**Background**
Makers of deep-hole drills straighten them one at a time on a press, and an operator stands there to load, mark and unload. They need a mobile robot loading unit: a six-axis arm on a cabinet of drawers, inside its own guard. It takes drills from the drawers, marks their shanks and hands them to the straightener.

**Goals**
- Store at least 60 drills, 6 to 25 mm thick and about 350 mm long, with shanks up to 25 mm. Each drawer carries 20 kg of drills.
- Carry 7 kg at the arm's tool face, and return to a position within ±0.1 mm.
- Put permanent text on each shank. No harmful light or fume may reach the operator.
- Let the operator refill drawers by hand. The arm may reach in only when one drawer is held fully open and the others are shut.
- Keep hold of a drill if air or power fails.

**Constraints**
- 25 units a year, at no more than €60,000 each without the arm's controller.
- At most 1,300 mm wide and 1,250 mm deep with drawers shut, and at most 500 kg.
- Guard at least 2 m high, open at the front, where the straightener's guard joins it.
- No floor anchors. The unit must not tip in an emergency stop or with drawers open.
- Tool face to ISO 9409-1-31.5-4-M5.
- The controller stands in its own cabinet and supplies 200 V to the motors, and 24 V and 5 V for the rest. Air comes at 6 bar.
- Indoor workshop with oil mist and metal dust.

## Design

**Seventy-two drills within reach**

The thickest drill sets the store. A 25 mm drill in a full row needs a finger on each side. With 35 mm between notches, fingers with 4 mm tips, opened 16 mm each, keep 35 − 12.5 − 20 = 2.5 mm from the neighbours. A 30 mm pitch would leave a 4 mm tip only 5 mm between two drills, too little for a drill that lies slightly off. Nine notches fit a 500 mm tray, and two trays lie side by side in a drawer. Three drawers hold 54 drills, which is too few; four hold 72. A third tray across would add 396 mm to a unit that is already 1,179 mm wide, and break the width limit.

The lowest drawer sets the reach. Its farthest drill lies 641 mm out from the waist axis. With the tool pointing down, the wrist centre is then 490 mm below the shoulder, so the arm must reach √(641² + 490²) = 807 mm. I make the upper arm 435 mm and the forearm 470 mm with a 50 mm offset, which gives 908 mm.

A drawer with its trays weighs about 14 kg. With 20 kg of drills that is 34 kg on a pair of slides rated for 45 kg.

**Six axes and what they must hold**

Planetary gears with 3 arc minutes of play would let the tool wander 0.9 mm at one metre. I use strain wave reducers, whose crossed-roller outputs also carry the links. J2, J3 and J5 get a second bearing on a hollow trunnion at the far side.

J2 has the hardest work. Stretched out level, 7 kg at 0.99 m asks 68 N m. The links beyond it, which I estimate at 24 kg centred 0.45 m out, ask another 106. That is 174 N m against a rated 178. With the payload centred at the fingers, 1.15 m out, it is 185, slightly over the rating, so such a load must not stay at full stretch. The 750 W motor gives 2.9 × 100 × 0.65 = 188 N m, so the reducer is the limit. J3 needs up to about 77 N m and is rated at 82; its motor gives 1.25 × 80 × 32/26 × 0.7 = 86. At J4 and J5, 7 kg at the fingers, 245 mm from the wrist centre, asks 17 N m of 22, and the 100 W motors give 23.5. J6 is rated at 7 N m, enough for 7 kg held 100 mm off its axis.

J1 lifts nothing. With about 14 kg m² at full stretch, its 430 N m peak gives at most 31 rad/s², so it needs at least 0.16 s to reach 288°/s. No motor runs above 6,000 rpm. The brakes hold the arm with power off: at J2, 3.2 × 100 = 320 N m against 185.

The twelve M6 screws at J1 and J2 keep about 11 kN each. On their 72 mm circle they slip at 12 × 11,000 × 0.15 × 0.036 = 710 N m, well above the 430 N m peak. Steel rings spread their load over the castings.

**Getting the cables through**

A motor in line with J1 would be simplest, but it would fill the middle and push the harness outside, where it snags. I put the motor beside the axis with a 40:40 belt and run the harness up a 31 mm tube. J2's motor can stay in line, because the cables pass its far side through the trunnion. The harness bears 360° of twist a metre, and its free lengths follow from that: ±240° on 1 m at J1, ±200° on 0.6 m at J4. J3 is the tightest, with 81° on 0.23 m, or 352° a metre. Ties set 5 mm closer would use up the rest, so that length needs a gauge at assembly and a twisting test. J6's leads wind round a small drum like a clock spring. Each servo line ends in a plug that passes the tubes on its way, one after another, so a finished loom can go in and come out.

**Holding a drill when the air fails**

A gripper shut by air would drop its drill when a hose bursts. Mine is shut by a spring with 90 N and opened by air. At a friction of 0.1 it holds 2 × 0.1 × 90 = 18 N; a 25 × 350 mm drill weighs 13 N. That is far below the arm's 7 kg, and I accept it: a heavier load needs another gripper on the standard face. A hard stop at 31 rad/s² pulls that drill, 1.15 m out, with 1.35 × 31 × 1.15 = 48 N, so it slips. That stop reckons with 7 kg at the tool; with only a drill the arm can stop harder, so the spring must be sized for that, well over 48/0.2 = 240 N, and the larger gripper must still clear the neighbouring drills and the distance sensor's beam.

**A mark behind closed steel**

A laser marks hardened shanks without pressing on them. An open beam would turn the whole guard into a laser enclosure, and the guard must stay open at the front. So the beam stays in a welded 80 mm steel chamber. The arm lowers the shank through a brush seal in a 36 mm neck. Air is drawn in below the lens and down the neck, and leaves through a filter unit. The shutter needs two closed interlock pairs, a drill in the neck and a running filter. The beam stop unscrews from the front, so that lens and chamber can be wiped. Left off, it would let the beam out, so it carries a coded magnet that keeps a safety switch on the chamber's flange closed. The two stand 2 mm apart, and the switch reaches 4 mm on steel. Each interlock pair runs through one of its two contacts, so both open when the beam stop comes off.

A fan cools the laser. Without a filter it would blow oil mist and metal dust over it, so an 8 mm mat lies before its inlet, in a printed frame from which it slides out to the side. At most 24 × 10 = 240 W turn to heat in the housing, and each m³/h of air carries off 0.34 W per kelvin. If the mat leaves a third of the fan's 150 m³/h, the air warms by 240/(50 × 0.34) = 14 K.

**Standing without anchors**

A J2 stop at 430 N m also shoves the shoulder, 1.35 m above the floor. For the stretched arm I estimate 430 + 430/0.8 × 1.35 = 1,160 N m at the floor. With outriggers 200 mm long, I estimate that the unit's weight holds 1,800 N m forward. Without them it loses 437 × 9.81 × 0.2 = 857 N m and would tip. Ballast just to reach 1,160 N m, at a lever of 0.22 m, would weigh about 100 kg and bring the unit to 537 kg, over the mass limit. Outriggers of 350 mm would exceed the depth. Four open drawers, with 20 kg of drills in each about 0.1 m ahead of the feet, take 4 × 9.81 × (14 × 0.5 + 20 × 0.1) = 353 N m from the 1,800. By estimate that leaves 1,450 against the stop's 1,160.

Each drawer has a solenoid bolt that enters only when it is shut or fully out, and a switch at each end of its travel. The arm gets its permit only when every bolt reports home and the switches show one drawer out and three shut.

**Twenty-five a year**

Tooling decides the cost. Moulds for the arm's twelve outer covers, at an assumed €10,000 each, would add €4,800 to every unit in the first year, so the covers are printed in PA12 with walls of about 3 mm. The six links are sand-cast in A356 with 1.5° draft and milled at seats and faces; cutting them from solid would waste most of the block. Small voids may remain in heavy sections, and the foundry must keep them clear of threads and seats. Flat parts are laser-cut, the frame is sawn tube, welded, and table and drawers are stainless for the oil mist. I buy the motors' stators, rotors and brakes, and the reducers, bearings, slides, gripper, laser and filter; the motors' housings and shafts are turned.

**Building and reaching in again**

The frame is welded with the slide carriers in a jig over picked shims. J1's drive goes into the base on the bench, while it is open below. Then come shoulder, upper arm, elbow, forearm and wrist, each screwed through its reducer, then the harness and covers, and last the laser, its housing and the guard. The J2 servo comes out on its own flange with the reducer left in place, and a hand reaches the J1 belt through the base's side window.

**Check against the brief**

- Storage: met, 72 drills of 6 to 25 mm. The fingers cannot take the thinnest from between the thickest, so each row holds drills of similar thickness.
- Drawer load: met for the slides, 34 kg on 45 kg, or 38 kg with 18 solid drills of 25 mm; the sag of the 1.5 mm floor is to be tested.
- 7 kg payload: to be tested. On estimated masses J2 has only 2% in hand with the load at the tool face, and is 4% over its rating at full stretch with the load centred at the fingers; J3 has 6% in hand. Both torques must be worked out again from weighed links, and a joint still over its rating needs lighter links or a larger reducer.
- ±0.1 mm: to be tested.
- Marking, light and fume: to be tested, also that the shutter stays shut with the beam stop off.
- Refilling by hand: met for reach, a drawer runs out 500 mm, which brings all its drills in front of the cabinet. The drawer permit can't tell a hand from an empty drawer, so a switch on the straightener's guard door must keep the arm stopped meanwhile; it isn't in this model and must be settled with the buyer.
- Drawer permit: provided, to be tested with the controller.
- Grip without air or power: met at rest; missed during a hard stop, 18 N against 48 or more, and to be tested there once changed.
- Cost: not costed. Printed covers, sand castings and cut sheet serve it.
- Width and depth: met, 1,179 and 1,111 mm.
- Mass: 437 kg by estimate, to be weighed.
- Guard: met, 2,325 mm and open at the front. The upright arm with its tool reaches about 2,500 mm, so the controller's zones must keep it inside.
- Mobile: met, on four levelling castors rated for 250 kg each.
- Tipping: to be tested, with a hard stop while all drawers are open.
- Tool face and supplies: met, four M5 on a 31.5 mm circle round a 20 mm pilot; 200 V motors, 24 V and 5 V for the rest, air at 6 bar.
- Oil mist and dust: sealed bearings, closed covers and a mat before the laser's fan, to be tested, as is the laser's temperature behind a dirty mat.

**To be done next**

1. Work out and draw the stronger gripper, which the model below doesn't have yet.
2. Release it only once that gripper is in, the guard door's switch is settled with the buyer, the tests listed above are passed and a costing stays within €60,000.

design.py (build123d, millimetres) builds the pieces and their assembly, and ends with product, the parts list, where each made piece names the folder of its shop programs. Its other words: bodies: what moves as one, the first standing still; joins: how the copies of a body hold; joints: a tree, each at 0 in the pose drawn; couples: gears, screws, belts and cables; cables: drawn only; order: each copy with the way it comes from, and how far; show: about six seconds of the product at work; prop: only held or worked on; carries: the load of its use; yearly: how many are made in a year; spec: the ratings, loads, sizes and flows of such a product; drives: what moves each axis; tools: tool points with their payload. Part 1 of 7:

FILE: design.py
"""Robot loading unit of a drill-straightening cell: a six-axis arm on a cabinet of four drawers, in its guard."""

import functools
import math
from bisect import bisect
from collections import defaultdict
from itertools import accumulate
from typing import NamedTuple

from build123d import *


# ---------------------------------------------------------------- axes
TABLE = 950  # table top above the floor
SHOULDER_HEIGHT, UPPER_ARM, ELBOW_OFFSET = 400, 435, 50
ELBOW_LENGTH, FOREARM, WRIST = 280, 190, 85  # J3 to the J4 seam, seam to wrist centre, centre to flange
POSE = {"J1": -90, "J2": 0, "J3": 142, "J4": 0, "J5": 38, "J6": 0}
# Each axis's own range; the controller's zones keep the arm off its base, the marker and the guard.
RANGE = {"J1": (-240, 240), "J2": (-110, 130), "J3": (0, 162), "J4": (-200, 200), "J5": (-120, 120), "J6": (-360, 360)}

# Each link has x along it and z along its pitch axis, toward the near side.
BASE_AT = Pos(0, 0, TABLE)
SHOULDER_AT = Plane((0, 0, TABLE + SHOULDER_HEIGHT), x_dir=(0, 0, 1), z_dir=(0, -1, 0)).location
ARM_AT = SHOULDER_AT * Rot(0, 0, POSE["J2"])
ELBOW_AT = ARM_AT * Pos(UPPER_ARM, 0) * Rot(0, 0, POSE["J3"])
FOREARM_AT = ELBOW_AT * Pos(ELBOW_LENGTH, -ELBOW_OFFSET)
WRIST_AT = FOREARM_AT * Pos(FOREARM, 0) * Rot(0, 0, POSE["J5"])

# ---------------------------------------------------------------- standards
PITCH = {2: 0.4, 3: 0.5, 4: 0.7, 5: 0.8, 6: 1, 8: 1.25, 12: 1.75}
CLEAR = {2: 2.4, 3: 3.4, 4: 4.5, 5: 5.5, 6: 6.6, 8: 9, 12: 14}
CAP_HEAD = {2: (3.8, 1.5), 3: (5.5, 2.5), 4: (7, 3), 5: (8.5, 4), 6: (10, 5), 8: (13, 6), 12: (18, 10)}  # ISO 4762: head, key
BUTTON_HEAD = {4: (7.6, 2.2, 2.5), 8: (14, 4.4, 5)}  # ISO 7380: head, height, key
WASHER = {8: (24, 8.4, 2), 12: (24, 13, 2.5)}  # ISO 7093 and ISO 7089: outside, bore, thickness
LOCK_WASHER = {3: (6, 3.2, 0.4), 4: (8, 4.3, 0.5)}  # DIN 6798 A
LOCK_NUT = {8: (13, 4, 1), 12: (15, 2.5, 1), 25: (30, 3.5, 1.5), 32: (36, 4, 1.5), 40: (46, 4.5, 1.5)}  # across flats, height, pitch
WELD_NUT = (14, 6.5)  # DIN 929 M8: across flats, height
DOWEL = {3: 8, 4: 10, 5: 12, 8: 24}  # ISO 2338: length
DIAMOND_LAND, DIAMOND_ANGLE = 0.3, 60  # a diamond pin's two lands, in diameters; the angle of its flanks to them
CLINCH_HOLE = 5.4  # M4 self-clinching nut
LEAD = 0.5  # lead-in chamfer of seats and spigots
BREAK = 0.2  # cut edges that a hand meets are broken at the bench, as their pieces are too long to tumble
SLIP, PRESS, FLOAT = 0.04, 0.01, 0.02  # a spigot's clearance in its seat; a tight bearing ring's interference; a sliding ring's clearance
STOCK, DRAFT, WALL = 2, 1.5, 7  # castings: machining stock, draft, wall
SKIN = 3  # wall of the printed covers
UP, DOWN = (Align.CENTER, Align.CENTER, Align.MIN), (Align.CENTER, Align.CENTER, Align.MAX)
WAYS = {"+X": ((1, 0, 0), (0, 1, 0)), "-X": ((-1, 0, 0), (0, 1, 0)), "+Y": ((0, 1, 0), (1, 0, 0)), "-Y": ((0, -1, 0), (1, 0, 0)), "+Z": ((0, 0, 1), (1, 0, 0)), "-Z": ((0, 0, -1), (1, 0, 0))}


class Holes(NamedTuple):
    """Like holes that enter at these points from one side. kind: drill, ream, tap (blind), thread (through), pocket or seat."""

    way: str
    points: list
    d: float
    depth: float
    kind: str = "drill"
    pitch: float = 0  # of a fine thread


def facing(way, at=(0, 0, 0)):
    return Plane(at, x_dir=WAYS[way][1], z_dir=WAYS[way][0]).location


def polar(radius, angle):
    return radius * math.cos(math.radians(angle)), radius * math.sin(math.radians(angle))


def ring(way, at, pcd, count, start=0):
    return [tuple((facing(way, at) * Pos(*polar(pcd / 2, start + 360 * k / count))).position) for k in range(count)]


# ---------------------------------------------------------------- drives
class Reducer(NamedTuple):
    """A closed strain wave unit. Its flange lies from z = 0 to flange; the output looks up, the input down."""

    name: str
    ratio: int
    od: float
    flange: float
    pcd: float
    screws: int
    screw: int
    body: float
    depth: float
    top: float
    length: float
    bore: float
    shaft: float
    out_d: float
    out_pcd: float
    out_screws: int
    out_screw: int
    in_d: float
    in_pcd: float
    in_screw: int
    grams: tuple  # housing, output, input
    pin: tuple  # the output's pilot centres its link, and one diamond pin between the screws clocks it: diameter, angle

    @property
    def tail(self):  # the input's end, below the flange
        return self.length - self.top - 1


# Size 32 passes 65% of its input, the smaller ones 70%.
SIZE_32 = Reducer("strain wave reducer, high-torque hollow unit 32, oil-filled for 7000 rpm, 100 to 1, 178 N m, bore 36", 100, 147, 11, 132, 12, 5, 115, 32.5, 25, 65.5, 36, 44, 97, 72, 12, 6, 54, 45, 4, (3060, 900, 400), (5, 15))
SIZE_25 = Reducer("strain wave reducer, high-torque hollow unit 25, 80 to 1, 82 N m, bore 29", 80, 115, 9, 102, 12, 4, 90, 27.5, 21, 55.5, 29, 35, 76, 57, 12, 4, 42, 35.5, 3, (1480, 450, 170), (4, 15))
SIZE_17 = Reducer("strain wave reducer, hollow-shaft unit 17 with pulley flange, 80 to 1, 22 N m, bore 19", 80, 84, 7, 74, 12, 3, 64, 28.5, 20, 56.5, 19, 24, 54, 40, 12, 3, 32, 25.5, 3, (700, 210, 90), (3, 15))
FLAT_17 = Reducer("strain wave reducer, short unit 17, 80 to 1, 22 N m", 80, 80, 7, 72, 8, 3, 62, 9, 18, 34, 14, 18, 52, 35, 8, 3, 32, 25.5, 3, (340, 170, 50), (3, 22.5))
FLAT_14 = Reducer("strain wave reducer, short unit 14, 50 to 1, 7 N m", 50, 77, 6, 70, 8, 3, 54, 9, 14, 30, 14, 18, 45, 31, 4, 4, 27, 20.5, 3, (240, 100, 35), (3, 22.5))
PILOT, WAVE = 2, 8  # how deep a reducer's output sits in its link; how far its wave generator stands off the input shaft
# Steel rings spread the output screws' load over the castings. Twelve M6 of grade 12.9 keep 11 kN each, and slip at 710 N m.
CLAMP_RING = {SIZE_32: (84, 58, 3), SIZE_25: (68, 46, 2)}  # outside, bore, thickness
ZERO_PIN, ZERO_DEEP = 5, 8  # a pin through two reamed holes sets an axis to the pose as drawn


def dowel_hole(r, way, at, depth, sense=-1):
    """A link's hole for the pin in a reducer's output. sense: 1 if way is the output's own, -1 if it faces the output."""
    d, angle = r.pin
    return Holes(way, ring(way, at, r.out_pcd, 1, sense * angle), d, depth, "ream")


class Servo(NamedTuple):
    """An AC servo. Its front face is z = 0, the shaft looks up and the body lies below."""

    name: str
    torque: float
    stator: float
    stack: float
    wound: float
    gap_d: float
    bore: float
    rim: float
    case: float
    bearing: tuple  # number, bore, outside, width, inner ring's outside
    shaft: float
    stub: float
    key: tuple  # width, length, start above the face
    pilot: float
    pcd: float
    screw: int
    brake: tuple  # N m, outside, length, bolt circle, grams
    grams: tuple  # stack, windings, rotor
    leads: tuple  # a phase wire over its insulation, their hole in the shield, the power cable

    @property
    def front(self):  # thickness of the housing's front wall
        return self.bearing[3] + LIP

    @property
    def stack_top(self):
        return -self.front - 1 - (self.wound - self.stack) / 2

    @property
    def case_end(self):
        return -self.front - self.wound - 4

    @property
    def shield_end(self):
        return self.case_end - self.bearing[3]

    @property
    def shaft_end(self):
        return self.shield_end - self.brake[2] - 1

    @property
    def board(self):  # the encoder board's chip side
        return self.shaft_end - 3

    @property
    def wave(self):
        return WAVE_WASHER[self.bearing[0]]

    @property
    def rear(self):  # the inner face of the rear bearing, which stands on its wave washer
        return self.case_end + LIP + self.wave[3]

    @property
    def tie(self):  # radius of the tie screws
        return (self.case + self.stator) / 4

    @property
    def cup(self):  # the cap's radius inside and outside
        return self.brake[1] / 2 + self.leads[1] + 0.1, self.tie - 3.1

    @property
    def cap_seat(self):
        return self.shield_end - CAP_PILOT

    @property
    def notch(self):  # the grommet's width and height
        return self.leads[2] + SIGNAL_D + 3, self.leads[2] + 2

    @property
    def outlets(self):  # y and z of the power and the encoder cable in the grommet
        return [(y, self.cap_seat - self.notch[1] / 2) for y in ((SIGNAL_D + 1) / 2, -(self.leads[2] + 1) / 2)]


LIP = 2  # the wall that backs a servo's bearing
LARGE = Servo("750 W", 2.9, 85, 26, 37, 63, 51, 2.2, 97, (6002, 15, 32, 9, 20.4), 14, 32, (5, 20, 10), 50, 76, 5, (3.2, 71, 19, 62, 400), (395, 215, 210), (1.7, 5, 6))
MEDIUM = Servo("400 W", 1.25, 70, 18, 28, 51, 40, 2, 82, (6002, 15, 32, 9, 20.4), 12, 36, (4, 18, 16), 40, 62, 4, (1.3, 56, 15, 47, 210), (190, 115, 115), (1.4, 5, 5))
SMALL = Servo("100 W", 0.42, 50, 14, 22, 35, 26, 1.6, 60, (6801, 12, 21, 5, 14.9), 10, 22, (3, 12, 8), 30, 44, 3, (0.32, 39, 14, 31, 100), (69, 43, 49), (1.1, 3.4, 4.5))
MAGNET_D, MAGNET_H = 6, 3
ENCODER_D, ENCODER_HOLES, BOARD_T = 30, [(0, 11.5), (0, -11.5)], 1.6
WAVE_WASHER = {6002: (31.6, 26.4, 0.4, 1.6), 6801: (20.6, 17, 0.3, 1.2)}  # outside, bore, thickness, working height
CAP_PILOT, CAP_FLANGE, CAP_NECK, CAP_END = 1.5, 3, 42, 6.5  # the last: the cap's end, below the board
BOARD_POCKET = (-14, 18, 8.5, 3.5)  # under the board, for its parts and its lead: from, to, half width, depth
SLEEVE_WALL, INSULATOR_T, GROMMET_PROUD, SIGNAL_D = 0.25, 0.5, 2, 3.5
SOCKET_LONG, SOCKET_MOUTH, SOCKET_RIB, SOCKET_CHAMBERS = 34, 5, (7, 4), ((14, 10), (10, 7.5))  # with its plug; the rib between the power and the signal chamber; each wide, high
SOCKET_LANES = [(side * (SOCKET_RIB[0] + wide) / 2, high / 2) for side, (wide, high) in zip((1, -1), SOCKET_CHAMBERS)]
PLUG_NOSE = 8  # how far a plug of J1 to J4 goes into its socket
# Each servo line ends in a plug of its own, those of J5 and J6 in slim ones, so the harness goes in and comes out with its ends on, also to change the J4 belt.
# They pass the cable tubes and the shoulder's tunnel one after the other, the power plugs first, each beside the lines that already lie there
SLIM_PLUGS, SLIM_LATCH = ((10, 6.5), (7, 4.5)), 1.2  # power and signal: wide, high; the latch on top
LEAD_CLIP, CLIP_POST = (9, 4.6, 1.4, 10.5), 8  # its eye's width and height, strap, from the screw to the eye; the spacer under it


class Belt(NamedTuple):
    """A 5 mm round-tooth belt: its teeth and width, and the teeth of the reducer's and the motor's pulley."""

    teeth: int
    width: float
    wheel: int
    pinion: int

    @property
    def radii(self):
        return [n * BELT_PITCH / (2 * math.pi) for n in (self.wheel, self.pinion)]

    @property
    def centres(self):
        (r1, r2), span = self.radii, self.teeth * BELT_PITCH / 2
        for _ in range(20):
            a = math.asin((r1 - r2) / span)
            span = (self.teeth * BELT_PITCH - r1 * (math.pi + 2 * a) - r2 * (math.pi - 2 * a)) / (2 * math.cos(a))
        return span

    @property
    def middle(self):  # the belt's middle, beyond the reducer's input end
        return self.width / 2 + 1 - PULLEY_SKIRT


BELT_PITCH, BELT_BACK, BELT_LAND, GROOVE_D, GROOVE_SUNK, GROOVE_TIP = 5, 1.17, 0.57, 3.3, 0.55, 0.48  # HTD 5M
BELT_TOOTH = [(0.6, 2), (1.35, 1.3), (1.53, 0.35), (1.9, 0)]  # half a tooth and its root fillet: from its middle, deep
PULLEY_SKIRT, PULLEY_WEB, PINION_HUB, PINION_FLANGE = 5, 4, 8, 1.5
J1_BELT, J3_BELT, J4_BELT, J5_BELT = Belt(106, 15, 40, 40), Belt(96, 15, 32, 26), Belt(45, 9, 26, 26), Belt(75, 9, 26, 26)


class Trunnion(NamedTuple):
    """A hollow stub that carries the far side of a pitch joint in a thin bearing."""

    bearing: tuple  # number, bore, outside, width, inner ring's outside
    pilot: float
    reach: float  # from the flange to the bearing
    bore: float
    od: float
    flange: float
    pcd: float
    screw: int


ARM_TRUNNION = Trunnion((61818, 90, 115, 13, 98), 96, 15, 80, 122, 6, 110, 4)
WRIST_TRUNNION = Trunnion((61809, 45, 58, 7, 49.5), 49, 9, 40, 68, 4, 59, 3)
BEARING_FLOAT = 0.5  # behind a trunnion's bearing, whose inner ring slides: the reducer alone locates the link
HARNESS_HIGH, HARNESS_LIP, HARNESS_WIDE, HARNESS_T, HARNESS_D = 27, 22, 30, 1.5, 9  # a bracket for the harness; the two layers of cables on it
TIE, SMALL_TIE = (4.8, 1.3, 5), (2.5, 1, 3.5)  # band, strap, head
# A nylon ring keeps the harness off the output screws of J1 and J2; at J1 the harness is tied to its two tongues
SCREW_GUARD, GUARD_FLOOR, GUARD_TONGUE_T = (85.2, 58, 7.5), 3.5, 2.5  # outside, bore, high; under its own screws
GUARD_TONGUES = {"Turret tie": (-21.5, 25, 8.8), "J2 tie": (24.5, 12, 6.4)}  # the tie's place, the tongue's width, the cables' height

# ---------------------------------------------------------------- base
FOOT, FOOT_HEIGHT, FOOT_BOLTS, FOOT_RELIEF = 245, 22, 205, (156, 12, 7)
BASE_HEIGHT, BARREL_FOOT, BARREL_TOP = 232, 112, 107.5
J1_SEAT, J1_DECK, BASE_WALL, BASE_MOUTH = 201, 12, 13, 86
SIDE_FACE, SIDE_HALF, SIDE_LOW, SIDE_HIGH, SIDE_COVER = 114, 68, 26, 214, 42
SIDE_SEAM, SIDE_WINDOW = 113, (37, 70, 180)  # a hand reaches the J1 belt behind the battery board: half width, from, to
REAR_FACE, REAR_HALF, REAR_TOP, REAR_STEP = 234, 66, 131, 121  # the box for the J1 motor
J1_MOTOR = (0, J1_BELT.centres, REAR_TOP)
HOOD_HEIGHT = 46
PANEL_Z, PANEL_SIZE, PANEL_OPENING, PANEL_T = 46, (124, 84), (100, 62), 2
BASE_PIN, BASE_PINS, J1_ZERO = 8, [(s * FOOT_BOLTS / 2, -s * 80) for s in (-1, 1)], 99
PIN_COLLAR = (10, 1.5)  # keeps the base's diamond pin between the mounting plate and the foot: diameter, height
# The harness is tied to a bar under the foot and coils up to J1, so that 1 m and more of it lie between this tie and those in the turret
BAR, BAR_Y, BAR_RECESS, BAR_TONGUE, BASE_TIE = (152, 16, 2), 108, 5, 26, (30, 88, 15)  # long, wide, thick; the tie's x and y, and the cables' height
J1_COIL = (50, 20, 2.5)  # radius, pitch, turns
BASE_CUTS = {
    "bolt faces": Holes("+Z", [(x * FOOT_BOLTS / 2, y * FOOT_BOLTS / 2, FOOT_HEIGHT) for x in (-1, 1) for y in (-1, 1)], 26, STOCK, "pocket"),
    "bolts": Holes("-Z", [(x * FOOT_BOLTS / 2, y * FOOT_BOLTS / 2, 0) for x in (-1, 1) for y in (-1, 1)], CLEAR[12], FOOT_HEIGHT),
    "reducer face": Holes("+Z", [(0, 0, J1_SEAT + STOCK)], SIZE_32.od + 5, STOCK, "pocket"),
    "reducer seat": Holes("+Z", [(0, 0, J1_SEAT)], SIZE_32.body + SLIP, J1_DECK, "seat"),
    "reducer": Holes("+Z", ring("+Z", (0, 0, J1_SEAT), SIZE_32.pcd, 12), 5, J1_DECK, "thread"),
    "motor plate": Holes("+Z", [(x, J1_MOTOR[1] + y, REAR_TOP) for x in (-50, 50) for y in (-28, 34)], 5, 10, "thread"),
    "hood": Holes("+Z", [(x, REAR_FACE - 16, REAR_TOP) for x in (-46, 46)], 4, 10, "thread"),
    "panel": Holes("+Y", [(x, REAR_FACE, PANEL_Z + z) for x in (-55, 55) for z in (-31, 31)], 4, 8, "thread"),
    "side cover": Holes("-X", [(-SIDE_FACE, y, z) for y in (-52, 52) for z in (62, 176)], 4, 8, "thread"),
    "battery board": Holes("-X", [(-SIDE_FACE, y, z) for y in (-44, 44) for z in (106, 162)], 3, 8, "thread"),
    "socket": Holes("-X", [(-SIDE_FACE, 0, 54)], 3, 8, "thread"),
    "dowels": Holes("-Z", [(*p, 0) for p in BASE_PINS], BASE_PIN, 12, "ream"),
    "zero": Holes("+Z", [(J1_ZERO, 0, BASE_HEIGHT)], ZERO_PIN, ZERO_DEEP, "ream"),
    "harness bar": Holes("-Z", [(s * (BAR[0] / 2 - 6), BAR_Y, BAR_RECESS) for s in (-1, 1)], 4, 10, "tap"),
}
BATTERY_BOARD, BATTERY_POST, BATTERY_Z, BATTERY_PLUG = (96, 80, 8), 6, 134, 34  # wide, high, corner
CELL_ROWS, HOLDER_PEGS = (-18, 0, 18), (23.24, 6, 2.64)  # AA holders: their two holes lie at +-x, -+y
BATTERY_HOLES = [(y, BATTERY_Z - z) for _, y, z in BASE_CUTS["battery board"].points]

# ---------------------------------------------------------------- shoulder
EGG = ((0, 0), 94, (-90, 0), 72, 260)  # two circles and the waist between them
CHEEK_IN, CHEEK_FLOOR, CHEEK_OUT, SHOULDER_COVER = 75, 87, 112, 40  # widths
TURRET_LOW, TURRET_HUB, TURRET_R, TURRET_TOP, TURRET_MOUTH = BASE_HEIGHT + 2 - SHOULDER_HEIGHT, 81, 106, -126, 44
J1_OUTPUT = J1_SEAT + SIZE_32.top - SHOULDER_HEIGHT
TURRET_FLOOR = J1_OUTPUT + 10
TURRET_ROOM, TUNNEL = (88, 58), (-156, -141, 15)  # radius, and half width between the cheeks' roots; the cables' way through a root: from, to, half width
TURRET_SCREWS, TURRET_SEAT, J2_ZERO = [(-152, y) for y in (-62, 62)], 76, 72
J2_OUTPUT = -30
J2_SEAT, J2_MOTOR = J2_OUTPUT + SIZE_32.top, 59
DRUM_D, DRUM_PLAY, DRUM_FLANGE, DRUM_LIP, DRUM_PCD = 148, 0.12, 172, 8, 160
MOTOR_FLANGE_D, MOTOR_FLANGE_T, MOTOR_FLANGE_PCD, DRUM_LEDGE = 122, 7, 109, 12
SHOULDER_TOP_SCREWS = [polar(DRUM_PCD / 2, a) for a in (-11, 11)]
SHOULDER_LOW_SCREWS = [(-126, y) for y in (-49, 49)]
CAP_D, CAP_HEIGHT, CAP_EYE = 64, 14, 22
CAP_FINGER = (1.3, 0.6)  # thickness and barb
SHOULDER_CUTS = {
    "near floor": Holes("+Z", [(0, 0, CHEEK_FLOOR + STOCK)], DRUM_FLANGE + 2, STOCK, "pocket"),
    "drum seat": Holes("+Z", [(0, 0, CHEEK_FLOOR)], DRUM_D, CHEEK_FLOOR - CHEEK_IN, "seat"),
    "drum": Holes("+Z", ring("+Z", (0, 0, CHEEK_FLOOR), DRUM_PCD, 8, 22.5), 5, CHEEK_FLOOR - CHEEK_IN, "thread"),
    "near cover": Holes("+Z", [(*p, CHEEK_OUT) for p in SHOULDER_LOW_SCREWS], 4, 10, "tap"),
    "far floor": Holes("-Z", [(0, 0, -CHEEK_FLOOR - STOCK)], DRUM_FLANGE + 2, STOCK, "pocket"),
    "trunnion seat": Holes("-Z", [(0, 0, -CHEEK_FLOOR)], ARM_TRUNNION.pilot, CHEEK_FLOOR - CHEEK_IN, "seat"),
    "trunnion": Holes("-Z", ring("-Z", (0, 0, -CHEEK_FLOOR), ARM_TRUNNION.pcd, 6), 4, CHEEK_FLOOR - CHEEK_IN, "thread"),
    "far cover top": Holes("-Z", [(*p, -CHEEK_FLOOR) for p in SHOULDER_TOP_SCREWS], 4, CHEEK_FLOOR - CHEEK_IN, "thread"),
    "far cover": Holes("-Z", [(*p, -CHEEK_OUT) for p in SHOULDER_LOW_SCREWS], 4, 10, "tap"),
    "output seat": Holes("-X", [(J1_OUTPUT - PILOT, 0, 0)], SIZE_32.out_d + SLIP, PILOT, "seat"),
    "tube seat": Holes("-X", [(J1_OUTPUT, 0, 0)], 50, TURRET_FLOOR + STOCK - J1_OUTPUT, "pocket"),
    "screw face": Holes("+X", [(TURRET_FLOOR + STOCK, 0, 0)], 85, STOCK, "pocket"),
    "output": Holes("-X", ring("-X", (J1_OUTPUT, 0, 0), SIZE_32.out_pcd, 12), CLEAR[SIZE_32.out_screw], TURRET_FLOOR + STOCK - J1_OUTPUT),
    "dowel": dowel_hole(SIZE_32, "-X", (J1_OUTPUT, 0, 0), TURRET_FLOOR - J1_OUTPUT),
    "J1 zero": Holes("-X", [(TURRET_LOW, -J1_ZERO, 0)], ZERO_PIN, 24, "ream"),
    "J2 zero": Holes("-Z", [(0, J2_ZERO, -CHEEK_FLOOR)], ZERO_PIN, CHEEK_FLOOR - CHEEK_IN, "ream"),
    "turret wells": Holes("+Z", [(*p, TURRET_SEAT + 14) for p in TURRET_SCREWS], 10, 14, "pocket"),
    "turret screws": Holes("+Z", [(*p, TURRET_SEAT) for p in TURRET_SCREWS], 5, 9, "tap"),
    "lid": Holes("+X", [(TURRET_TOP, 0, z) for z in (-50, 50)], 3, WALL, "thread"),
}

# ---------------------------------------------------------------- upper arm
HUB_R, HUB_HALF = 92, 72
ARM_ROWS = [(0, -84, 78, -60, 60, 4), (50, -92, 68, -65, 65, 4), (104, -95, 54, -67, 67, 4), (170, -92, 38, -67, 67, 4), (230, -88, 28, -67, 67, 4), (262, -84, 22, -66, 66, 4), (292, -72, 16, -62, 62, 4)]
POD = ((UPPER_ARM, 0), 86, (265, -31), 53, 400)
FORK_IN, POD_OUT, ARM_COVER = 61, 76, 52  # widths
CROTCH = UPPER_ARM - 71
ELBOW_HALF = 58
J3_SEAT = ELBOW_HALF - PILOT + SIZE_25.top - SIZE_25.flange  # the face under the reducer's flange
J3_TRUNNION = ELBOW_HALF + ARM_TRUNNION.reach
J3_SLANT = 190.5  # direction from J3 to its motor
J3_MOTOR = (UPPER_ARM + polar(J3_BELT.centres, J3_SLANT)[0], polar(J3_BELT.centres, J3_SLANT)[1])
J3_PLATE_SCREWS = [(J3_MOTOR[0] + x, J3_MOTOR[1] + y) for x, y in ((-39, -26), (-39, 26), (47, -26), (47, 26))]
ARM_COVER_SCREWS = [(505, 26), (445, -74), (411, 71), (342, -66), (335, 35), (222, -34)]
DECK_BOSS = (16, 15)  # under a deck's blind threads: diameter, depth from the deck's face
ARM_DIMPLES, DIMPLE = [(484, 37), (435, -54), (418, -76), (369, -59), (322, -70), (318, 31), (298, 30)], (6, 1.5)  # small blind holes in the near cover: diameter, depth
J2_WEB, J2_RING = (J2_OUTPUT - 10, J2_OUTPUT + PILOT), J2_OUTPUT - 7  # the clamp ring is sunk, to leave the harness room under the screws
ARM_SCREW, J3_ZERO = (76, -74, 56), 74
ARM_CUTS = {
    "web face": Holes("+Z", [(0, 0, J2_WEB[1] + STOCK)], SIZE_32.body + 5, STOCK, "pocket"),
    "output seat": Holes("+Z", [(0, 0, J2_WEB[1])], SIZE_32.out_d + SLIP, PILOT, "seat"),
    "flange face": Holes("+Z", [(UPPER_ARM, 0, POD_OUT)], SIZE_25.od + 3, POD_OUT - J3_SEAT, "pocket"),
    "reducer seat": Holes("+Z", [(UPPER_ARM, 0, J3_SEAT)], SIZE_25.body + SLIP, J3_SEAT - FORK_IN, "seat"),
    "reducer": Holes("+Z", ring("+Z", (UPPER_ARM, 0, J3_SEAT), SIZE_25.pcd, 12), 4, J3_SEAT - FORK_IN, "thread"),
    "motor plate": Holes("+Z", [(*p, POD_OUT) for p in J3_PLATE_SCREWS], 4, 9, "tap"),
    "near cover": Holes("+Z", [(*p, POD_OUT) for p in ARM_COVER_SCREWS], 4, 9, "tap"),
    "bearing seat": Holes("-Z", [(0, 0, -HUB_HALF)], ARM_TRUNNION.bearing[2] - 2 * PRESS, ARM_TRUNNION.bearing[3], "seat"),
    "screw face": Holes("-Z", [(0, 0, J2_WEB[0] - STOCK)], CLAMP_RING[SIZE_32][0] + 2, J2_RING - J2_WEB[0] + STOCK, "pocket"),
    "output": Holes("-Z", ring("-Z", (0, 0, J2_RING), SIZE_32.out_pcd, 12), CLEAR[SIZE_32.out_screw], J2_OUTPUT - J2_RING),
    "dowel": dowel_hole(SIZE_32, "-Z", (0, 0, J2_RING), J2_OUTPUT - J2_RING, 1),
    "J2 zero": Holes("-Z", [(0, J2_ZERO, -HUB_HALF)], ZERO_PIN, ZERO_DEEP, "ream"),
    "J3 zero": Holes("-Z", [(UPPER_ARM, J3_ZERO, -POD_OUT)], ZERO_PIN, POD_OUT - FORK_IN, "ream"),
    "socket": Holes("-Z", [(336, -15, -POD_OUT)], 3, 8, "tap"),
    "side well": Holes("+Z", [(*ARM_SCREW[:2], ARM_SCREW[2] + 10)], 10, 10, "pocket"),
    "side screw": Holes("+Z", [ARM_SCREW], 5, 9, "tap"),
    "trunnion face": Holes("-Z", [(UPPER_ARM, 0, -POD_OUT)], ARM_TRUNNION.od + 3, POD_OUT - J3_TRUNNION, "pocket"),
    "trunnion seat": Holes("-Z", [(UPPER_ARM, 0, -J3_TRUNNION)], ARM_TRUNNION.pilot, J3_TRUNNION - FORK_IN, "seat"),
    "trunnion": Holes("-Z", ring("-Z", (UPPER_ARM, 0, -J3_TRUNNION), ARM_TRUNNION.pcd, 6), 4, J3_TRUNNION - FORK_IN, "thread"),
    "far cover": Holes("-Z", [(*p, -POD_OUT) for p in ARM_COVER_SCREWS], 4, 9, "tap"),
}

# ---------------------------------------------------------------- elbow
ELBOW_HUB = 66
ELBOW_ROWS = [(-52, -106, -14, -50, 50, 3.2), (20, -117, -13, -53, 53, 3.2), (80, -126, -12, -55, 55, 3.2), (118, -135, -12, -55, 55, 3.4), (190, -136, -10, -55, 55, 3.4), (245, -135, -1, -54, 54, 3.4), (277, -134, 0, -53, 53, 3.4)]
ELBOW_ENDS = dict(start=(55, "dome"), end=(14, "dome"))
NOSE_R, NOSE = 47.5, ELBOW_LENGTH - 1
J4_SEAT = ELBOW_LENGTH + PILOT - SIZE_17.top
ELBOW_DECK, ELBOW_SEAM, ELBOW_MOUTH = -ELBOW_OFFSET - 46, 105, (126, 246, 33)
J4_MOTOR = (J4_SEAT - SIZE_17.tail - J4_BELT.middle - 22.5, -ELBOW_OFFSET - J4_BELT.centres, 0)
J4_TURN = 225  # its servo stands turned, so that the cables leave toward the cover's corner
BRACKET_T, BRACKET_EAR, BRACKET_SHIM = 8, 8, 1  # the shims under the ears set the J4 belt
J3_WEB = ELBOW_HALF - PILOT - 9
# The harness is tied to a bracket on this web and coils toward J4, so that 0.6 m of it lie between this tie and the one in the forearm
J4_COIL, J4_COIL_Y = (28, 36, 2), -65  # radius, pitch, turns; its middle
ELBOW_CUTS = {
    "output seat": Holes("+Z", [(0, 0, ELBOW_HALF)], SIZE_25.out_d + SLIP, PILOT, "seat"),
    "output": Holes("+Z", ring("+Z", (0, 0, ELBOW_HALF - PILOT), SIZE_25.out_pcd, 12), CLEAR[4], 9 + STOCK),
    "dowel": dowel_hole(SIZE_25, "+Z", (0, 0, ELBOW_HALF - PILOT), 9 + STOCK),
    "zero": Holes("-Z", [(*polar(J3_ZERO, 90 - POSE["J3"]), 2 - ELBOW_HALF)], ZERO_PIN, ZERO_DEEP, "ream"),
    "socket": Holes("-Y", [(119.5, ELBOW_DECK, 0)], 3, 7, "tap"),
    "bearing seat": Holes("-Z", [(0, 0, -ELBOW_HALF)], ARM_TRUNNION.bearing[2] - 2 * PRESS, ARM_TRUNNION.bearing[3], "seat"),
    "screw face": Holes("-Z", [(0, 0, J3_WEB - STOCK)], 107, STOCK, "pocket"),
    "harness": Holes("+Z", [(0, -42, ELBOW_HALF)], 4, ELBOW_HALF - J3_WEB + STOCK, "thread"),
    "flange face": Holes("+X", [(NOSE, -ELBOW_OFFSET, 0)], SIZE_17.od + 1, NOSE - J4_SEAT, "pocket"),
    "reducer seat": Holes("+X", [(J4_SEAT, -ELBOW_OFFSET, 0)], SIZE_17.body + SLIP, 12, "seat"),
    "reducer": Holes("+X", ring("+X", (J4_SEAT, -ELBOW_OFFSET, 0), SIZE_17.pcd, 12), 3, 7, "tap"),
    "bracket": Holes("-Y", [(J4_MOTOR[0] + BRACKET_T / 2, ELBOW_DECK, z) for z in (-39, 39)], 4, 9, "tap"),
    "cover": Holes("-Y", [(x, ELBOW_DECK, z) for x in (124, 238) for z in (-41, 41)], 3, 7, "tap"),
}

# ---------------------------------------------------------------- forearm and wrist
FOREARM_ROWS = [(0, -46, 46, -46, 46, 2.05), (10, -46, 46, -56, 60, 2.8), (26, -47, 46, -69, 77, 4), (50, -47, 46, -76, 86, 5.5), (120, -47, 46, -77, 86, 6), (186, -47, 47, -77, 86, 6), (FOREARM + 47, -47, 47, -77, 86, 6)]
FOREARM_ENDS = dict(end=(47, "z"))
WRIST_HALF, FOREARM_IN, FOREARM_OUT, FOREARM_CROTCH = 41, 43, 50, FOREARM - 77
J4_WEB = PILOT + 8
J5_MOTOR = (FOREARM - J5_BELT.centres, 0, FOREARM_OUT)
J5_PLATE_SCREWS = [(J5_MOTOR[0] + x, y) for x in (-18, 32) for y in (-32, 32)]
FOREARM_COVER_SCREWS = [(28, 0), (129, 0)]
VALVE_DECK, VALVE_BOX = -50, (6, 116, 27)  # from, to, half width
VALVE_HIGH, VALVE_LOW, VALVE_STEP = 57, 35, 72
WELL_SILL = 21  # above it, the two screw wells in the sloping wall are open, so that no feather edge is left
HOSE_OUTLETS = [(VALVE_STEP, VALVE_DECK - 44, z) for z in (0, 11)]  # air, sensor lead
VALVE_SKIN, HOSE_HOLE, HOSE_GROMMET = 2.5, 8, (10.5, 6)  # the grommet's collar: diameter, length
FOREARM_WINDOWS, J5_ZERO, J5_PIN = ((34, 52, 31), (86, 104, 31)), 40, 4  # ways for the cables to each end of the J5 and J6 sockets: from, to, half width
# J6's leads are tied to a drum that turns with the wrist, and wind from it like a clock spring, over a nylon guard on the trunnion, to a clip in the forearm
LEAD_DRUM, DRUM_WALL, DRUM_SCREW = (27, 67.5), 2.5, -1.5  # diameter, its end from the wrist's middle; its screw, along the wrist
LEAD_GUARD, LEAD_TIE, LEAD_BEND, J5_COIL = (74, 8.5), 300, 34, (32, 3)  # outside, high; the tie's angle; where the leads begin to curve; the spiral's outer radius, and the turn in which it ends
FOREARM_CUTS = {
    "output seat": Holes("-X", [(0, 0, 0)], SIZE_17.out_d + SLIP, PILOT, "seat"),
    "tube seat": Holes("-X", [(PILOT, 0, 0)], 28, J4_WEB + STOCK - PILOT, "pocket"),
    "screw face": Holes("+X", [(J4_WEB + STOCK, 0, 0)], 48, STOCK, "pocket"),
    "output": Holes("-X", ring("-X", (PILOT, 0, 0), SIZE_17.out_pcd, 12), CLEAR[3], J4_WEB + STOCK - PILOT),
    "dowel": dowel_hole(SIZE_17, "-X", (PILOT, 0, 0), J4_WEB - PILOT),
    "zero": Holes("-Z", [(FOREARM + polar(J5_ZERO, POSE["J5"])[0], polar(J5_ZERO, POSE["J5"])[1], -FOREARM_OUT)], J5_PIN, FOREARM_OUT - FOREARM_IN, "ream"),
    "sockets": Holes("-Z", [(69, y, -FOREARM_OUT) for y in (19, -15)], 3, 12, "thread"),
    "clip": Holes("-Z", [(138, -25, -FOREARM_OUT)], 3, FOREARM_OUT - FOREARM_IN, "thread"),
    "lead guard": Holes("-Z", [(FOREARM - 38, y, -FOREARM_OUT) for y in (-17, 17)], 3, FOREARM_OUT - FOREARM_IN, "thread"),
    "reducer seat": Holes("+Z", [(FOREARM, 0, FOREARM_OUT)], FLAT_17.body + SLIP, FOREARM_OUT - FOREARM_IN, "seat"),
    "reducer": Holes("+Z", ring("+Z", (FOREARM, 0, FOREARM_OUT), FLAT_17.pcd, 8), 3, FOREARM_OUT - FOREARM_IN, "thread"),
    "motor plate": Holes("+Z", [(*p, FOREARM_OUT) for p in J5_PLATE_SCREWS], 3, 7, "tap"),
    "near cover": Holes("+Z", [(*p, FOREARM_OUT) for p in FOREARM_COVER_SCREWS], 3, 12, "thread"),
    "trunnion seat": Holes("-Z", [(FOREARM, 0, -FOREARM_OUT)], WRIST_TRUNNION.pilot, FOREARM_OUT - FOREARM_IN, "seat"),
    "trunnion": Holes("-Z", ring("-Z", (FOREARM, 0, -FOREARM_OUT), WRIST_TRUNNION.pcd, 6), 3, FOREARM_OUT - FOREARM_IN, "thread"),
    "far cover": Holes("-Z", [(*p, -FOREARM_OUT) for p in FOREARM_COVER_SCREWS], 3, 12, "thread"),
    "valve cover": Holes("-Y", [(x, VALVE_DECK, z) for x, z in ((16, -18), (16, 18), (106, -18), (106, 18))], 3, 6, "tap"),
    "valve": Holes("-Y", [(x, VALVE_DECK, 0) for x in (62, 94)], 3, 6, "tap"),
    "terminals": Holes("-Y", [(x, VALVE_DECK, 16) for x in (48, 76)], 3, 6, "tap"),
    "valve leads": Holes("-Y", [(30, VALVE_DECK, 0)], 16, 16),
}
WRIST_R, WRIST_NOSE_R, WRIST_BACK, WRIST_HUB = 36, 40, 45, 35
FLANGE_T = 12
J6_OUTPUT = WRIST - FLANGE_T + 1
J6_SEAT = J6_OUTPUT - FLAT_14.top
J6_LIP = 4
WRIST_FACE, J6_MOTOR, J6_MOUNT_D = J6_SEAT - J6_LIP, J6_SEAT - FLAT_14.tail - 18, 62
J5_WEB = WRIST_HALF - PILOT - 4.5
WRIST_CUTS = {
    "output seat": Holes("+Z", [(0, 0, WRIST_HALF)], FLAT_17.out_d + SLIP, PILOT, "seat"),
    "shaft way": Holes("+Z", [(0, 0, WRIST_HALF - PILOT)], 22, 9),
    "output": Holes("+Z", ring("+Z", (0, 0, WRIST_HALF - PILOT), FLAT_17.out_pcd, 8), CLEAR[3], 9),
    "dowel": dowel_hole(FLAT_17, "+Z", (0, 0, WRIST_HALF - PILOT), 9),
    "zero": Holes("-Z", [(J5_ZERO, 0, -WRIST_NOSE_R)], J5_PIN, 4, "ream"),
    "bearing seat": Holes("-Z", [(0, 0, -WRIST_HALF)], WRIST_TRUNNION.bearing[2] - PRESS, WRIST_TRUNNION.bearing[3], "seat"),
    "screw face": Holes("-Z", [(0, 0, 20)], 43, J5_WEB - 20, "pocket"),
    "mount seat": Holes("+X", [(WRIST_FACE, 0, 0)], J6_MOUNT_D, 15, "seat"),
    "reducer": Holes("+X", ring("+X", (WRIST_FACE, 0, 0), FLAT_14.pcd, 8), 3, 7, "tap"),
}

# ---------------------------------------------------------------- tool
TOOL_AT = WRIST_AT * facing("+X", (WRIST, 0, 0))
FLANGE_D, FLANGE_PILOT, FLANGE_PCD, FLANGE_PIN = 40, 20, 31.5, 5  # ISO 9409-1-31.5-4-M5
ADAPTER_D, ADAPTER_T, ADAPTER_FLAT, STEM_D, STEM_LENGTH, STEM_FOOT, AIRWAY = 48, 26, 22, 14, 110, (26, 10), 8
GRIPPER, JAW, JAW_STROKE = (94, 32, 24), (22, 8, 8), 16  # long, wide, high
JAW_OPEN = 0.2  # the spring has shut the jaws
PORT_SEAL, PORT_RECESS = (9, 1), (11.2, 0.78)  # O-ring at the gripper's air port: bore, cord; diameter, depth
# The fingers take drills of 4 to 28 mm from a full comb: wide open, a tip goes down between two of the thickest, and its pad and screws stay above them.
FINGER, FINGER_TIP, FINGER_VEE = (22, 24, 5), (4, 28), 2  # pad; the tip's thickness and height; depth of its groove
AIR_TUBE, COIL_TUBE, UNION_THREAD, UNION_END = 4, 5, 12, 15
FINGER_KEY, FINGER_SEAT = 1.5, JAW[1] + 0.15  # a finger straddles its jaw: depth and width of its seat
SENSOR, SENSOR_LENS = (17, (-30, 8), 28), -24  # thick, from and to across the gripper, high; its beam passes behind the gripper
FINGER_GROOVE = FINGER_TIP[1] - 3.5
TOOL_POINT = STEM_LENGTH + GRIPPER[2] + 2 + FINGER_GROOVE
FLANGE_CUTS = {
    "heads": Holes("+Z", ring("+Z", (0, 0, 0), FLAT_14.out_pcd, 4)[1:], 7.4, 4.5, "pocket"),
    "output": Holes("+Z", ring("+Z", (0, 0, 0), FLAT_14.out_pcd, 4)[1:], CLEAR[4], FLANGE_T),
    "tool": Holes("+Z", ring("+Z", (0, 0, 0), FLANGE_PCD, 4, 45), 5, FLANGE_T - 1, "thread"),
    "pin": Holes("+Z", [(FLANGE_PCD / 2, 0, 0)], FLANGE_PIN, FLANGE_T, "ream"),
    "dowel": dowel_hole(FLAT_14, "+Z", (0, 0, 0), FLANGE_T, 1),
}
STEM_CUTS = {
    "flange": Holes("-Z", ring("-Z", (0, 0, 0), FLANGE_PCD, 4, 45), CLEAR[5], ADAPTER_T),
    "pin": Holes("-Z", [(FLANGE_PCD / 2, 0, 0)], FLANGE_PIN + 0.1, 7),
    "gripper": Holes("+Z", [(0, y, STEM_LENGTH) for y in (-8.5, 8.5)], 4, STEM_FOOT[1], "thread"),
    "dowels": Holes("+Z", [(x, 0, STEM_LENGTH) for x in (-9.5, 9.5)], 3, 5, "ream"),
    "air port": Holes("-X", [(-ADAPTER_FLAT, 0, ADAPTER_T / 2)], 5, 6, "tap"),
    "airway": Holes("-X", [(-ADAPTER_FLAT, 0, ADAPTER_T / 2)], 4.2, ADAPTER_FLAT),
    "sensor": Holes("+X", [(ADAPTER_FLAT, 0, z) for z in (12, 21)], 3, 6, "tap"),
}
FINGER_SCREWS = [(x, 0, FINGER[2]) for x in (10.5, 17.5)]

# ---------------------------------------------------------------- cabinet
CENTRE = 111  # the cabinet's middle lies to the right of the arm
FRONT, BACK = -185, 420
TABLE_WIDTH, TABLE_FRONT, TABLE_LIP, TABLE_T, DECK_T = 882, -175, 45, 2, 15
DRAWER, DRAWER_T, DRAWER_LIP = (830, 520, 56), 1.5, 27  # wide, deep, high
DRAWER_TOP, DRAWER_PITCH, DRAWER_SHUT = 876, 76, -172
DRAWER_OUT = (107, 252, 412, 497)
HANDLE, HANDLE_D, HANDLE_HOLES, HANDLE_Z = (128, 40, 16), 8, (-85, 43, 171), 44  # span, reach, bend radius
SLIDE_H, SLIDE_L, SLIDE_DEEP, SLIDE_T, SLIDE_BALL, SLIDE_MIDDLE, SLIDE_INNER = 45, 500, 12.7, 1.2, 3.5, 37.4, 29.8
SLIDE_Z, SLIDE_SET, SLIDE_FIXED, SLIDE_MOVING = 27, 7, (110, 453), (35, 465)
# The carriers are set to the drawer's width in a jig, and welded to the posts over shims picked from 0.5 to 4 mm; slide, lock and switches sit on the carrier itself.
SLIDE_SHIM = (46, 50, 2)  # high, long, thick
# At both ends of the travel a lock shoots its bolt through each drawer's right lip, and a flag under the left lip stands over one of two switches
LOCK, LOCK_NOSE, LOCK_FRONT, LOCK_SCREWS, LOCK_WELL = (18, 100, 22), (8.8, 9), 7, (68, 86), 4.5  # deep, long, high; diameter, height; the rest from the bolt
BOLT, BOLT_HEAD, BOLT_STROKE, BOLT_HOLE, BOLT_IN, BOLT_Y = (6, 26), (8, 3), 6, 7, 8.5, 10  # the last two: from the carrier's web and the drawer's front
FLAG, FLAG_Y = (12, 5), 511  # side, thickness: the bare lip is beyond a switch's reach
SWITCH, SWITCH_GAP, SWITCH_IN, SWITCH_Y = (8, 22, 1), 1, 11, (FLAG_Y - SLIDE_L, FLAG_Y)  # thread, length, pitch
STRIP, TRAY, TRAY_X = (32, 490, 3), (360, 500, 1.5), 198
TRAY_TAB, TRAY_PLAY = (8, 20), 0.6  # a tab on each side of a tray lies in a notch of its guide
COMB, COMB_X, COMB_Y, NOTCH_PITCH, NOTCH_DEPTH = (345, 22, 3), (-113, 139), 55, 35, 7
FIRST_NOTCH, NOTCHES = 100, 9  # from the tray's front: the gripper clears the handle at the first, and the forearm the table at the last
TRAY_HANDLE, TRAY_HANDLE_D, TRAY_HANDLE_Y = (104, 40, 12), 6, 20
DRILL_D, DRILL_SPAN, SHANK = 6, (-168, 145), (10, 33)
TUBE, TUBE_WALL, CROSS, CARRIER = 80, 4, (60, 40, 4), (40, 25, 3)
CARRIER_X = DRAWER[0] / 2 + SLIDE_DEEP
FRAME_IN = CARRIER_X + CARRIER[1] + SLIDE_SHIM[2]
FRAME_MID, FRAME_OUT = FRAME_IN + TUBE / 2, FRAME_IN + TUBE
CASTOR, CASTOR_STEM, FOOT_PLATE = 95, 13, (70, 15)
OUTRIGGER = 200  # the feet stand this far ahead and behind, against the open drawers and the arm's hardest stop
FRAME_LOW = CASTOR + FOOT_PLATE[1]
POST_LENGTH, POST_HOLES, POST_SHIFT = TABLE - FRAME_LOW - 2 * TUBE, (60, 620), 17.5
CROSS_Y = (TABLE_FRONT + 5 + CROSS[0] / 2, BACK - 5 - CROSS[0] / 2)
CROSS_Z = (FRAME_LOW + TUBE / 2, 555, TABLE - TABLE_T - DECK_T - CROSS[1] / 2)
CROSS_SCREWS, RAIL_SCREWS, CLADDING_T = (-380, 380), (130, 500), 1.5
CARRIER_LENGTH, CARRIER_SET = 570, 2  # the second: behind a shut drawer's front
MARKER, MARKER_T, MARKER_AT = (176, 460, 500), 2, (292, -60)  # wide, deep, high; its front left corner
MARKER_FLANGE, MARKER_FOOT, MARKER_ROWS = 26, 40, (70, 255, 438)
MARKER_GLAND, MARKER_EAR = (90, 90), (30, 95)  # from the front, up; the flare of the rear wall's foot
MARKER_FEET = [(MARKER_AT[0] + x, MARKER_AT[1] + y) for x in (32, MARKER[0] - 32) for y in (60, MARKER[1] - 60)]
# The laser fires forward into a closed steel chamber; the arm lowers a drill's shank into it through brushes in the lid
LASER, LASER_FRONT, LASER_FOOT, LENS = (84, 190, 470), 220, 12, (52, 36)  # wide, long, high; its face behind the marker's front; from there to a foot's screw
LASER_FEET = [(MARKER_AT[0] + MARKER[0] / 2, MARKER_AT[1] + y) for y in (LASER_FRONT - LASER_FOOT, LASER_FRONT + LASER[1] + LASER_FOOT)]
BEAM_Z, BEAM_REACH, CHAMBER_LENGTH, CHAMBER_FLANGE, BEAM_STOP_T = 390, 160, 190, (120, 4), 5  # the second: from the laser's face to the work
CHAMBER_SCREWS = [(x, y) for x in (-28, 28) for y in (-51, 51)]
HATCH, HATCH_SCREWS = (120, 88, 5), [(y, x) for x, y in CHAMBER_SCREWS]  # the beam stop comes off this flange, behind the front panel, to wipe the lens and the chamber
# A safety switch stands on an ear of that flange, beside the neck's seam, and the magnet that closes it on the beam stop
STOP_SWITCH, STOP_SWITCH_X, STOP_SWITCH_Y, STOP_SPACER = (36, 26, 13, 5), 39, (50, 78), (8, 4.3, 4)  # wide, high, thick, its screws' wells; both halves' x; the magnet's and the switch's y
# A filter unit under the mark draws clean air in below the lens, and down the neck past its sensor
PURGE_Z, PURGE_FILTER, FUME_Z, FUME_PORT = 38, (34, 40), 150, 32  # along the chamber; the inlet filter's diameter and length
EXTRACTOR, EXTRACTOR_LUGS, EXTRACTOR_SCREWS = (96, (-70, 20), 220), (60, 14, 3), (-77, 27)  # wide, from and to along the chamber, high; wide, long, thick
NECK, NECK_SENSOR, BRUSH = (42.4, 36, MARKER[2] + 2 * MARKER_T - BEAM_Z - TUBE / 2), 16, (48, 3, 40)  # outside, bore, high; flange, its thickness, length
BRUSH_SQUEEZE = 0.6  # of its rubber sleeve in the neck
FAN, FAN_HOLES, FAN_Z, OUTLET_Z, VENT = (120, 25, 116, 42), 105, 110, 400, (90, 5, 9, 11)  # side, deep, duct, hub; a slot's length, width, pitch and count
FILTER_FRAME, FILTER_MAT, FILTER_SCREWS = (120, 146, 4), (123, 108, 8), [(0, -67), (0, 67)]  # wide, high, its foot's thickness; long, high, thick; from the fan's middle
ARM_BOLTS = [p[:2] for p in BASE_CUTS["bolts"].points]
GLAND_THREAD, CONDUIT_D, CONNECTOR_THREAD, POWER_THREAD = 32, 28, 25, 40
CONDUIT_TIE = (-285, 145, 126)  # from the middle of the arm's foot
DRAWER_CONNECTOR = (320, 550)  # in the rear panel

# ---------------------------------------------------------------- guard
PROFILE, SLOT, SLOT_DEEP, CORE = 45, 10, 12, 6.8
GUARD_TOP = 2325
GUARD_Z = {"rear low": 877.5, "side low": TABLE + PROFILE / 2, "rear top": 2232.5, "side top": GUARD_TOP - PROFILE / 2}
GUARD_X = FRAME_OUT + PROFILE / 2  # plane of the side walls
SIDE_SPAN, REAR_SPAN, FRONT_SPAN = BACK - FRONT - 2 * PROFILE, 2 * (GUARD_X - 1.5 * PROFILE), 2 * FRAME_OUT
REAR_BAY = (REAR_SPAN, GUARD_Z["rear top"] - GUARD_Z["rear low"] - PROFILE)
SIDE_BAY = (SIDE_SPAN, GUARD_Z["side top"] - GUARD_Z["side low"] - PROFILE)
PANE_T, SIDE_WALL_T, GASKET_IN, GASKET_OUT, GASKET_SQUEEZE, PANE_IN = 6, 2, SLOT_DEEP, 10, 0.18, 10
WALL_GLANDS = [(100, 1075), (200, 1030), (262, 1030)]  # y, z
WALL_AIR, WALL_SCREW, POST_SCREW = (310, 1020), (395, 1920), 2215
TIE_PAD, TIE_PAD_Z, HINGE, HINGE_Z = (20, 28, 6), 2135, (38, 44, 6, 14), 1408  # the hinge: wide, high, thick, knuckle
TIE_BLOCK, TIE_BLOCKS = (20, 44, 12), (-400, 10, 420)  # wide, high, thick; along the rear top rail

GREY_BOX, GREY_BOX_Z, GREY_DOOR, GREY_GLAND = (244, 250, 450), 1190, 16, (220, 208)


class Sheet(NamedTuple):
    """A folded sheet: its floor lies on z = 0 between x0, x1, y0, y1. A wall is (height,) or (height, lip folded outward)."""

    t: float
    outline: tuple
    walls: dict
    holes: tuple = ()
    handled: bool = False  # its cut edges lie open to the hand


def face_holes(points, d, t, kind="drill"):
    return Holes("+Z", [(x, y, t) for x, y in points], d, t, kind)


def marker_side(left):
    deep, high, t = MARKER[1] - 2 * MARKER_T, MARKER[2], MARKER_T
    holes = [Holes(way, [(x, z, 15) for z in MARKER_ROWS], CLINCH_HOLE, t) for way, x in (("-X", 0), ("+X", deep))]
    holes += [Holes("+Y", [(x, high, 15) for x in (60, deep - 60)], CLINCH_HOLE, t), Holes("-Y", [(x, 0, 32) for x in (60 - t, deep + t - 60)], CLEAR[6], t)]
    if left:
        holes += [face_holes([(MARKER_GLAND[0] - t, MARKER_GLAND[1])], GLAND_THREAD + 0.5, t)]
    return Sheet(t, (0, deep, 0, high), {"-X": (MARKER_FLANGE,), "+X": (MARKER_FLANGE,), "+Y": (MARKER_FLANGE,), "-Y": (MARKER_FOOT,)}, tuple(holes))


def cladding(width, height, screws, *more):
    return Sheet(CLADDING_T, (-width / 2, width / 2, -15, height + 15), {}, (face_holes([(x, z) for x in screws for z in (0, height)], CLEAR[4], CLADDING_T), *more), handled=True)


DRAWER_SHEET = Sheet(DRAWER_T, (-DRAWER[0] / 2, DRAWER[0] / 2, 0, DRAWER[1]), {"-X": (DRAWER[2], DRAWER_LIP), "+X": (DRAWER[2], DRAWER_LIP), "-Y": (DRAWER[2],), "+Y": (DRAWER[2],)},
                     (Holes("-Y", [(x, 0, HANDLE_Z) for x in HANDLE_HOLES], CLEAR[4], DRAWER_T),
                      Holes("+Z", [(CARRIER_X + BOLT_IN, BOLT_Y + out, DRAWER[2]) for out in (0, SLIDE_L)], BOLT_HOLE, DRAWER_T),
                      *(Holes(way, [(side * DRAWER[0] / 2, SLIDE_SET + y, SLIDE_Z) for y in SLIDE_MOVING], CLEAR[4], DRAWER_T) for way, side in (("-X", -1), ("+X", 1)))), handled=True)
TABLE_SHEET = Sheet(TABLE_T, (CENTRE - TABLE_WIDTH / 2, CENTRE + TABLE_WIDTH / 2, 1 - BACK, -TABLE_FRONT), {"+Y": (TABLE_LIP,), "-X": (DECK_T + 1,), "+X": (DECK_T + 1,)},  # lies upside down
                    (face_holes([(x, -y) for x, y in ARM_BOLTS], CLEAR[12], TABLE_T), face_holes([(x, -y) for x, y in BASE_PINS], PIN_COLLAR[0] + 1, TABLE_T), face_holes([(x, -y) for x, y in MARKER_FEET + LASER_FEET], CLEAR[6], TABLE_T)))
DECK_SHEET = Sheet(DECK_T, (CENTRE - TABLE_WIDTH / 2 + 5, CENTRE + TABLE_WIDTH / 2 - 5, TABLE_FRONT + 5, BACK - 2), {}, (face_holes(ARM_BOLTS, 12, DECK_T, "thread"), face_holes(MARKER_FEET + LASER_FEET, 6, DECK_T, "thread"), face_holes(BASE_PINS, BASE_PIN, DECK_T, "ream")))
FOOT_SHEET = Sheet(FOOT_PLATE[1], (-FOOT_PLATE[0] / 2 + 5, FOOT_PLATE[0] / 2 - 5, -FOOT_PLATE[0] / 2, FOOT_PLATE[0] / 2), {}, (face_holes([(0, 0)], 12, FOOT_PLATE[1], "thread"),))
SIDE_CLADDING = cladding(RAIL_SCREWS[1] - RAIL_SCREWS[0] + 70, TABLE - TUBE - FRAME_LOW, ((RAIL_SCREWS[0] - RAIL_SCREWS[1]) / 2, (RAIL_SCREWS[1] - RAIL_SCREWS[0]) / 2))
FRONT_CLADDING = cladding(2 * FRAME_IN - 16, CROSS_Z[1] - CROSS_Z[0], CROSS_SCREWS)
REAR_CLADDING = cladding(2 * FRAME_IN - 16, CROSS_Z[2] - CROSS_Z[0], CROSS_SCREWS, face_holes([DRAWER_CONNECTOR], CONNECTOR_THREAD + 0.4, CLADDING_T))
SHIM_SHEET = Sheet(SLIDE_SHIM[2], (-SLIDE_SHIM[0] / 2, SLIDE_SHIM[0] / 2, -SLIDE_SHIM[1] / 2, SLIDE_SHIM[1] / 2), {})
FLAG_SHEET = Sheet(FLAG[1], (-FLAG[0] / 2, FLAG[0] / 2, -FLAG[0] / 2, FLAG[0] / 2), {})
HANDLE_BACKING = Sheet(3, (-HANDLE[0] / 2 - 16, HANDLE[0] / 2 + 16, -9, 9), {}, (face_holes([(s * HANDLE[0] / 2, 0) for s in (-1, 1)], CLEAR[4], 3),))
MARKER_LEFT, MARKER_RIGHT = marker_side(True), marker_side(False)
MARKER_PANEL = Sheet(MARKER_T, (-MARKER[0] / 2, MARKER[0] / 2, 0, MARKER[2]), {}, (face_holes([(s * (MARKER[0] / 2 - 15), z) for s in (-1, 1) for z in MARKER_ROWS], CLEAR[4], MARKER_T),), handled=True)
MARKER_LID = Sheet(MARKER_T, (0, MARKER[0], 0, MARKER[1]), {}, (face_holes([(x, y) for x in (15, MARKER[0] - 15) for y in (60 + MARKER_T, MARKER[1] - 60 - MARKER_T)], CLEAR[4], MARKER_T),
                                                               face_holes([(MARKER[0] / 2, LASER_FRONT - BEAM_REACH)], NECK[0] + 2, MARKER_T)), handled=True)
CHAMBER_PLATE = Sheet(CHAMBER_FLANGE[1], (-LASER[0] / 2, LASER[0] / 2, -CHAMBER_FLANGE[0] / 2, CHAMBER_FLANGE[0] / 2), {}, (face_holes(CHAMBER_SCREWS, CLEAR[5], CHAMBER_FLANGE[1]), face_holes([(0, 0)], LENS[0] + 2, CHAMBER_FLANGE[1])))
STOP_THREADS = [face_holes([(STOP_SWITCH_X + x, y) for x in (-11, 11)], 4, t, "thread") for y, t in zip(STOP_SWITCH_Y, (BEAM_STOP_T, HATCH[2]))]  # the magnet's and the switch's
BEAM_STOP = Sheet(BEAM_STOP_T, (-HATCH[0] / 2, HATCH[0] / 2, -HATCH[1] / 2, STOP_SWITCH_Y[0] + STOP_SWITCH[1] / 2), {}, (face_holes(HATCH_SCREWS, CLEAR[5], BEAM_STOP_T), STOP_THREADS[0]))
HATCH_THREADS = face_holes(HATCH_SCREWS, 5, HATCH[2], "thread")
WALL_ORIGIN = (FRONT + 2 * PROFILE + SIDE_SPAN / 2, (GUARD_Z["side top"] + GUARD_Z["side low"]) / 2)
SIDE_WALL = Sheet(SIDE_WALL_T, (-SIDE_BAY[0] / 2 - PANE_IN, SIDE_BAY[0] / 2 + PANE_IN, -SIDE_BAY[1] / 2 - PANE_IN, SIDE_BAY[1] / 2 + PANE_IN), {},
                  tuple(face_holes([(y - WALL_ORIGIN[0], z - WALL_ORIGIN[1]) for y, z in spots], d, SIDE_WALL_T) for spots, d in ((WALL_GLANDS, GLAND_THREAD + 0.5), ([WALL_AIR], UNION_THREAD + 0.4), ([WALL_SCREW], CLEAR[8]))))
CONNECTORS, AIR_INLET, EARTH = [(-21, 4), (29, 12)], (38, -20), (16, -20)  # one connector for the motors and brakes, one for the encoders and the hand
LUG_T = 0.8
CONNECTOR_PANEL = Sheet(PANEL_T, (-PANEL_SIZE[0] / 2, PANEL_SIZE[0] / 2, -PANEL_SIZE[1] / 2, PANEL_SIZE[1] / 2), {},
                        (face_holes([(x, PANEL_Z - z) for x, _, z in BASE_CUTS["panel"].points], CLEAR[4], PANEL_T), face_holes([EARTH], CLINCH_HOLE, PANEL_T),
                         *(face_holes([at], d + 0.4, PANEL_T) for at, d in zip((*CONNECTORS, AIR_INLET), (POWER_THREAD, CONNECTOR_THREAD, UNION_THREAD)))))
MOTOR_PLATE_T = {LARGE: 5, MEDIUM: 4, SMALL: 3}
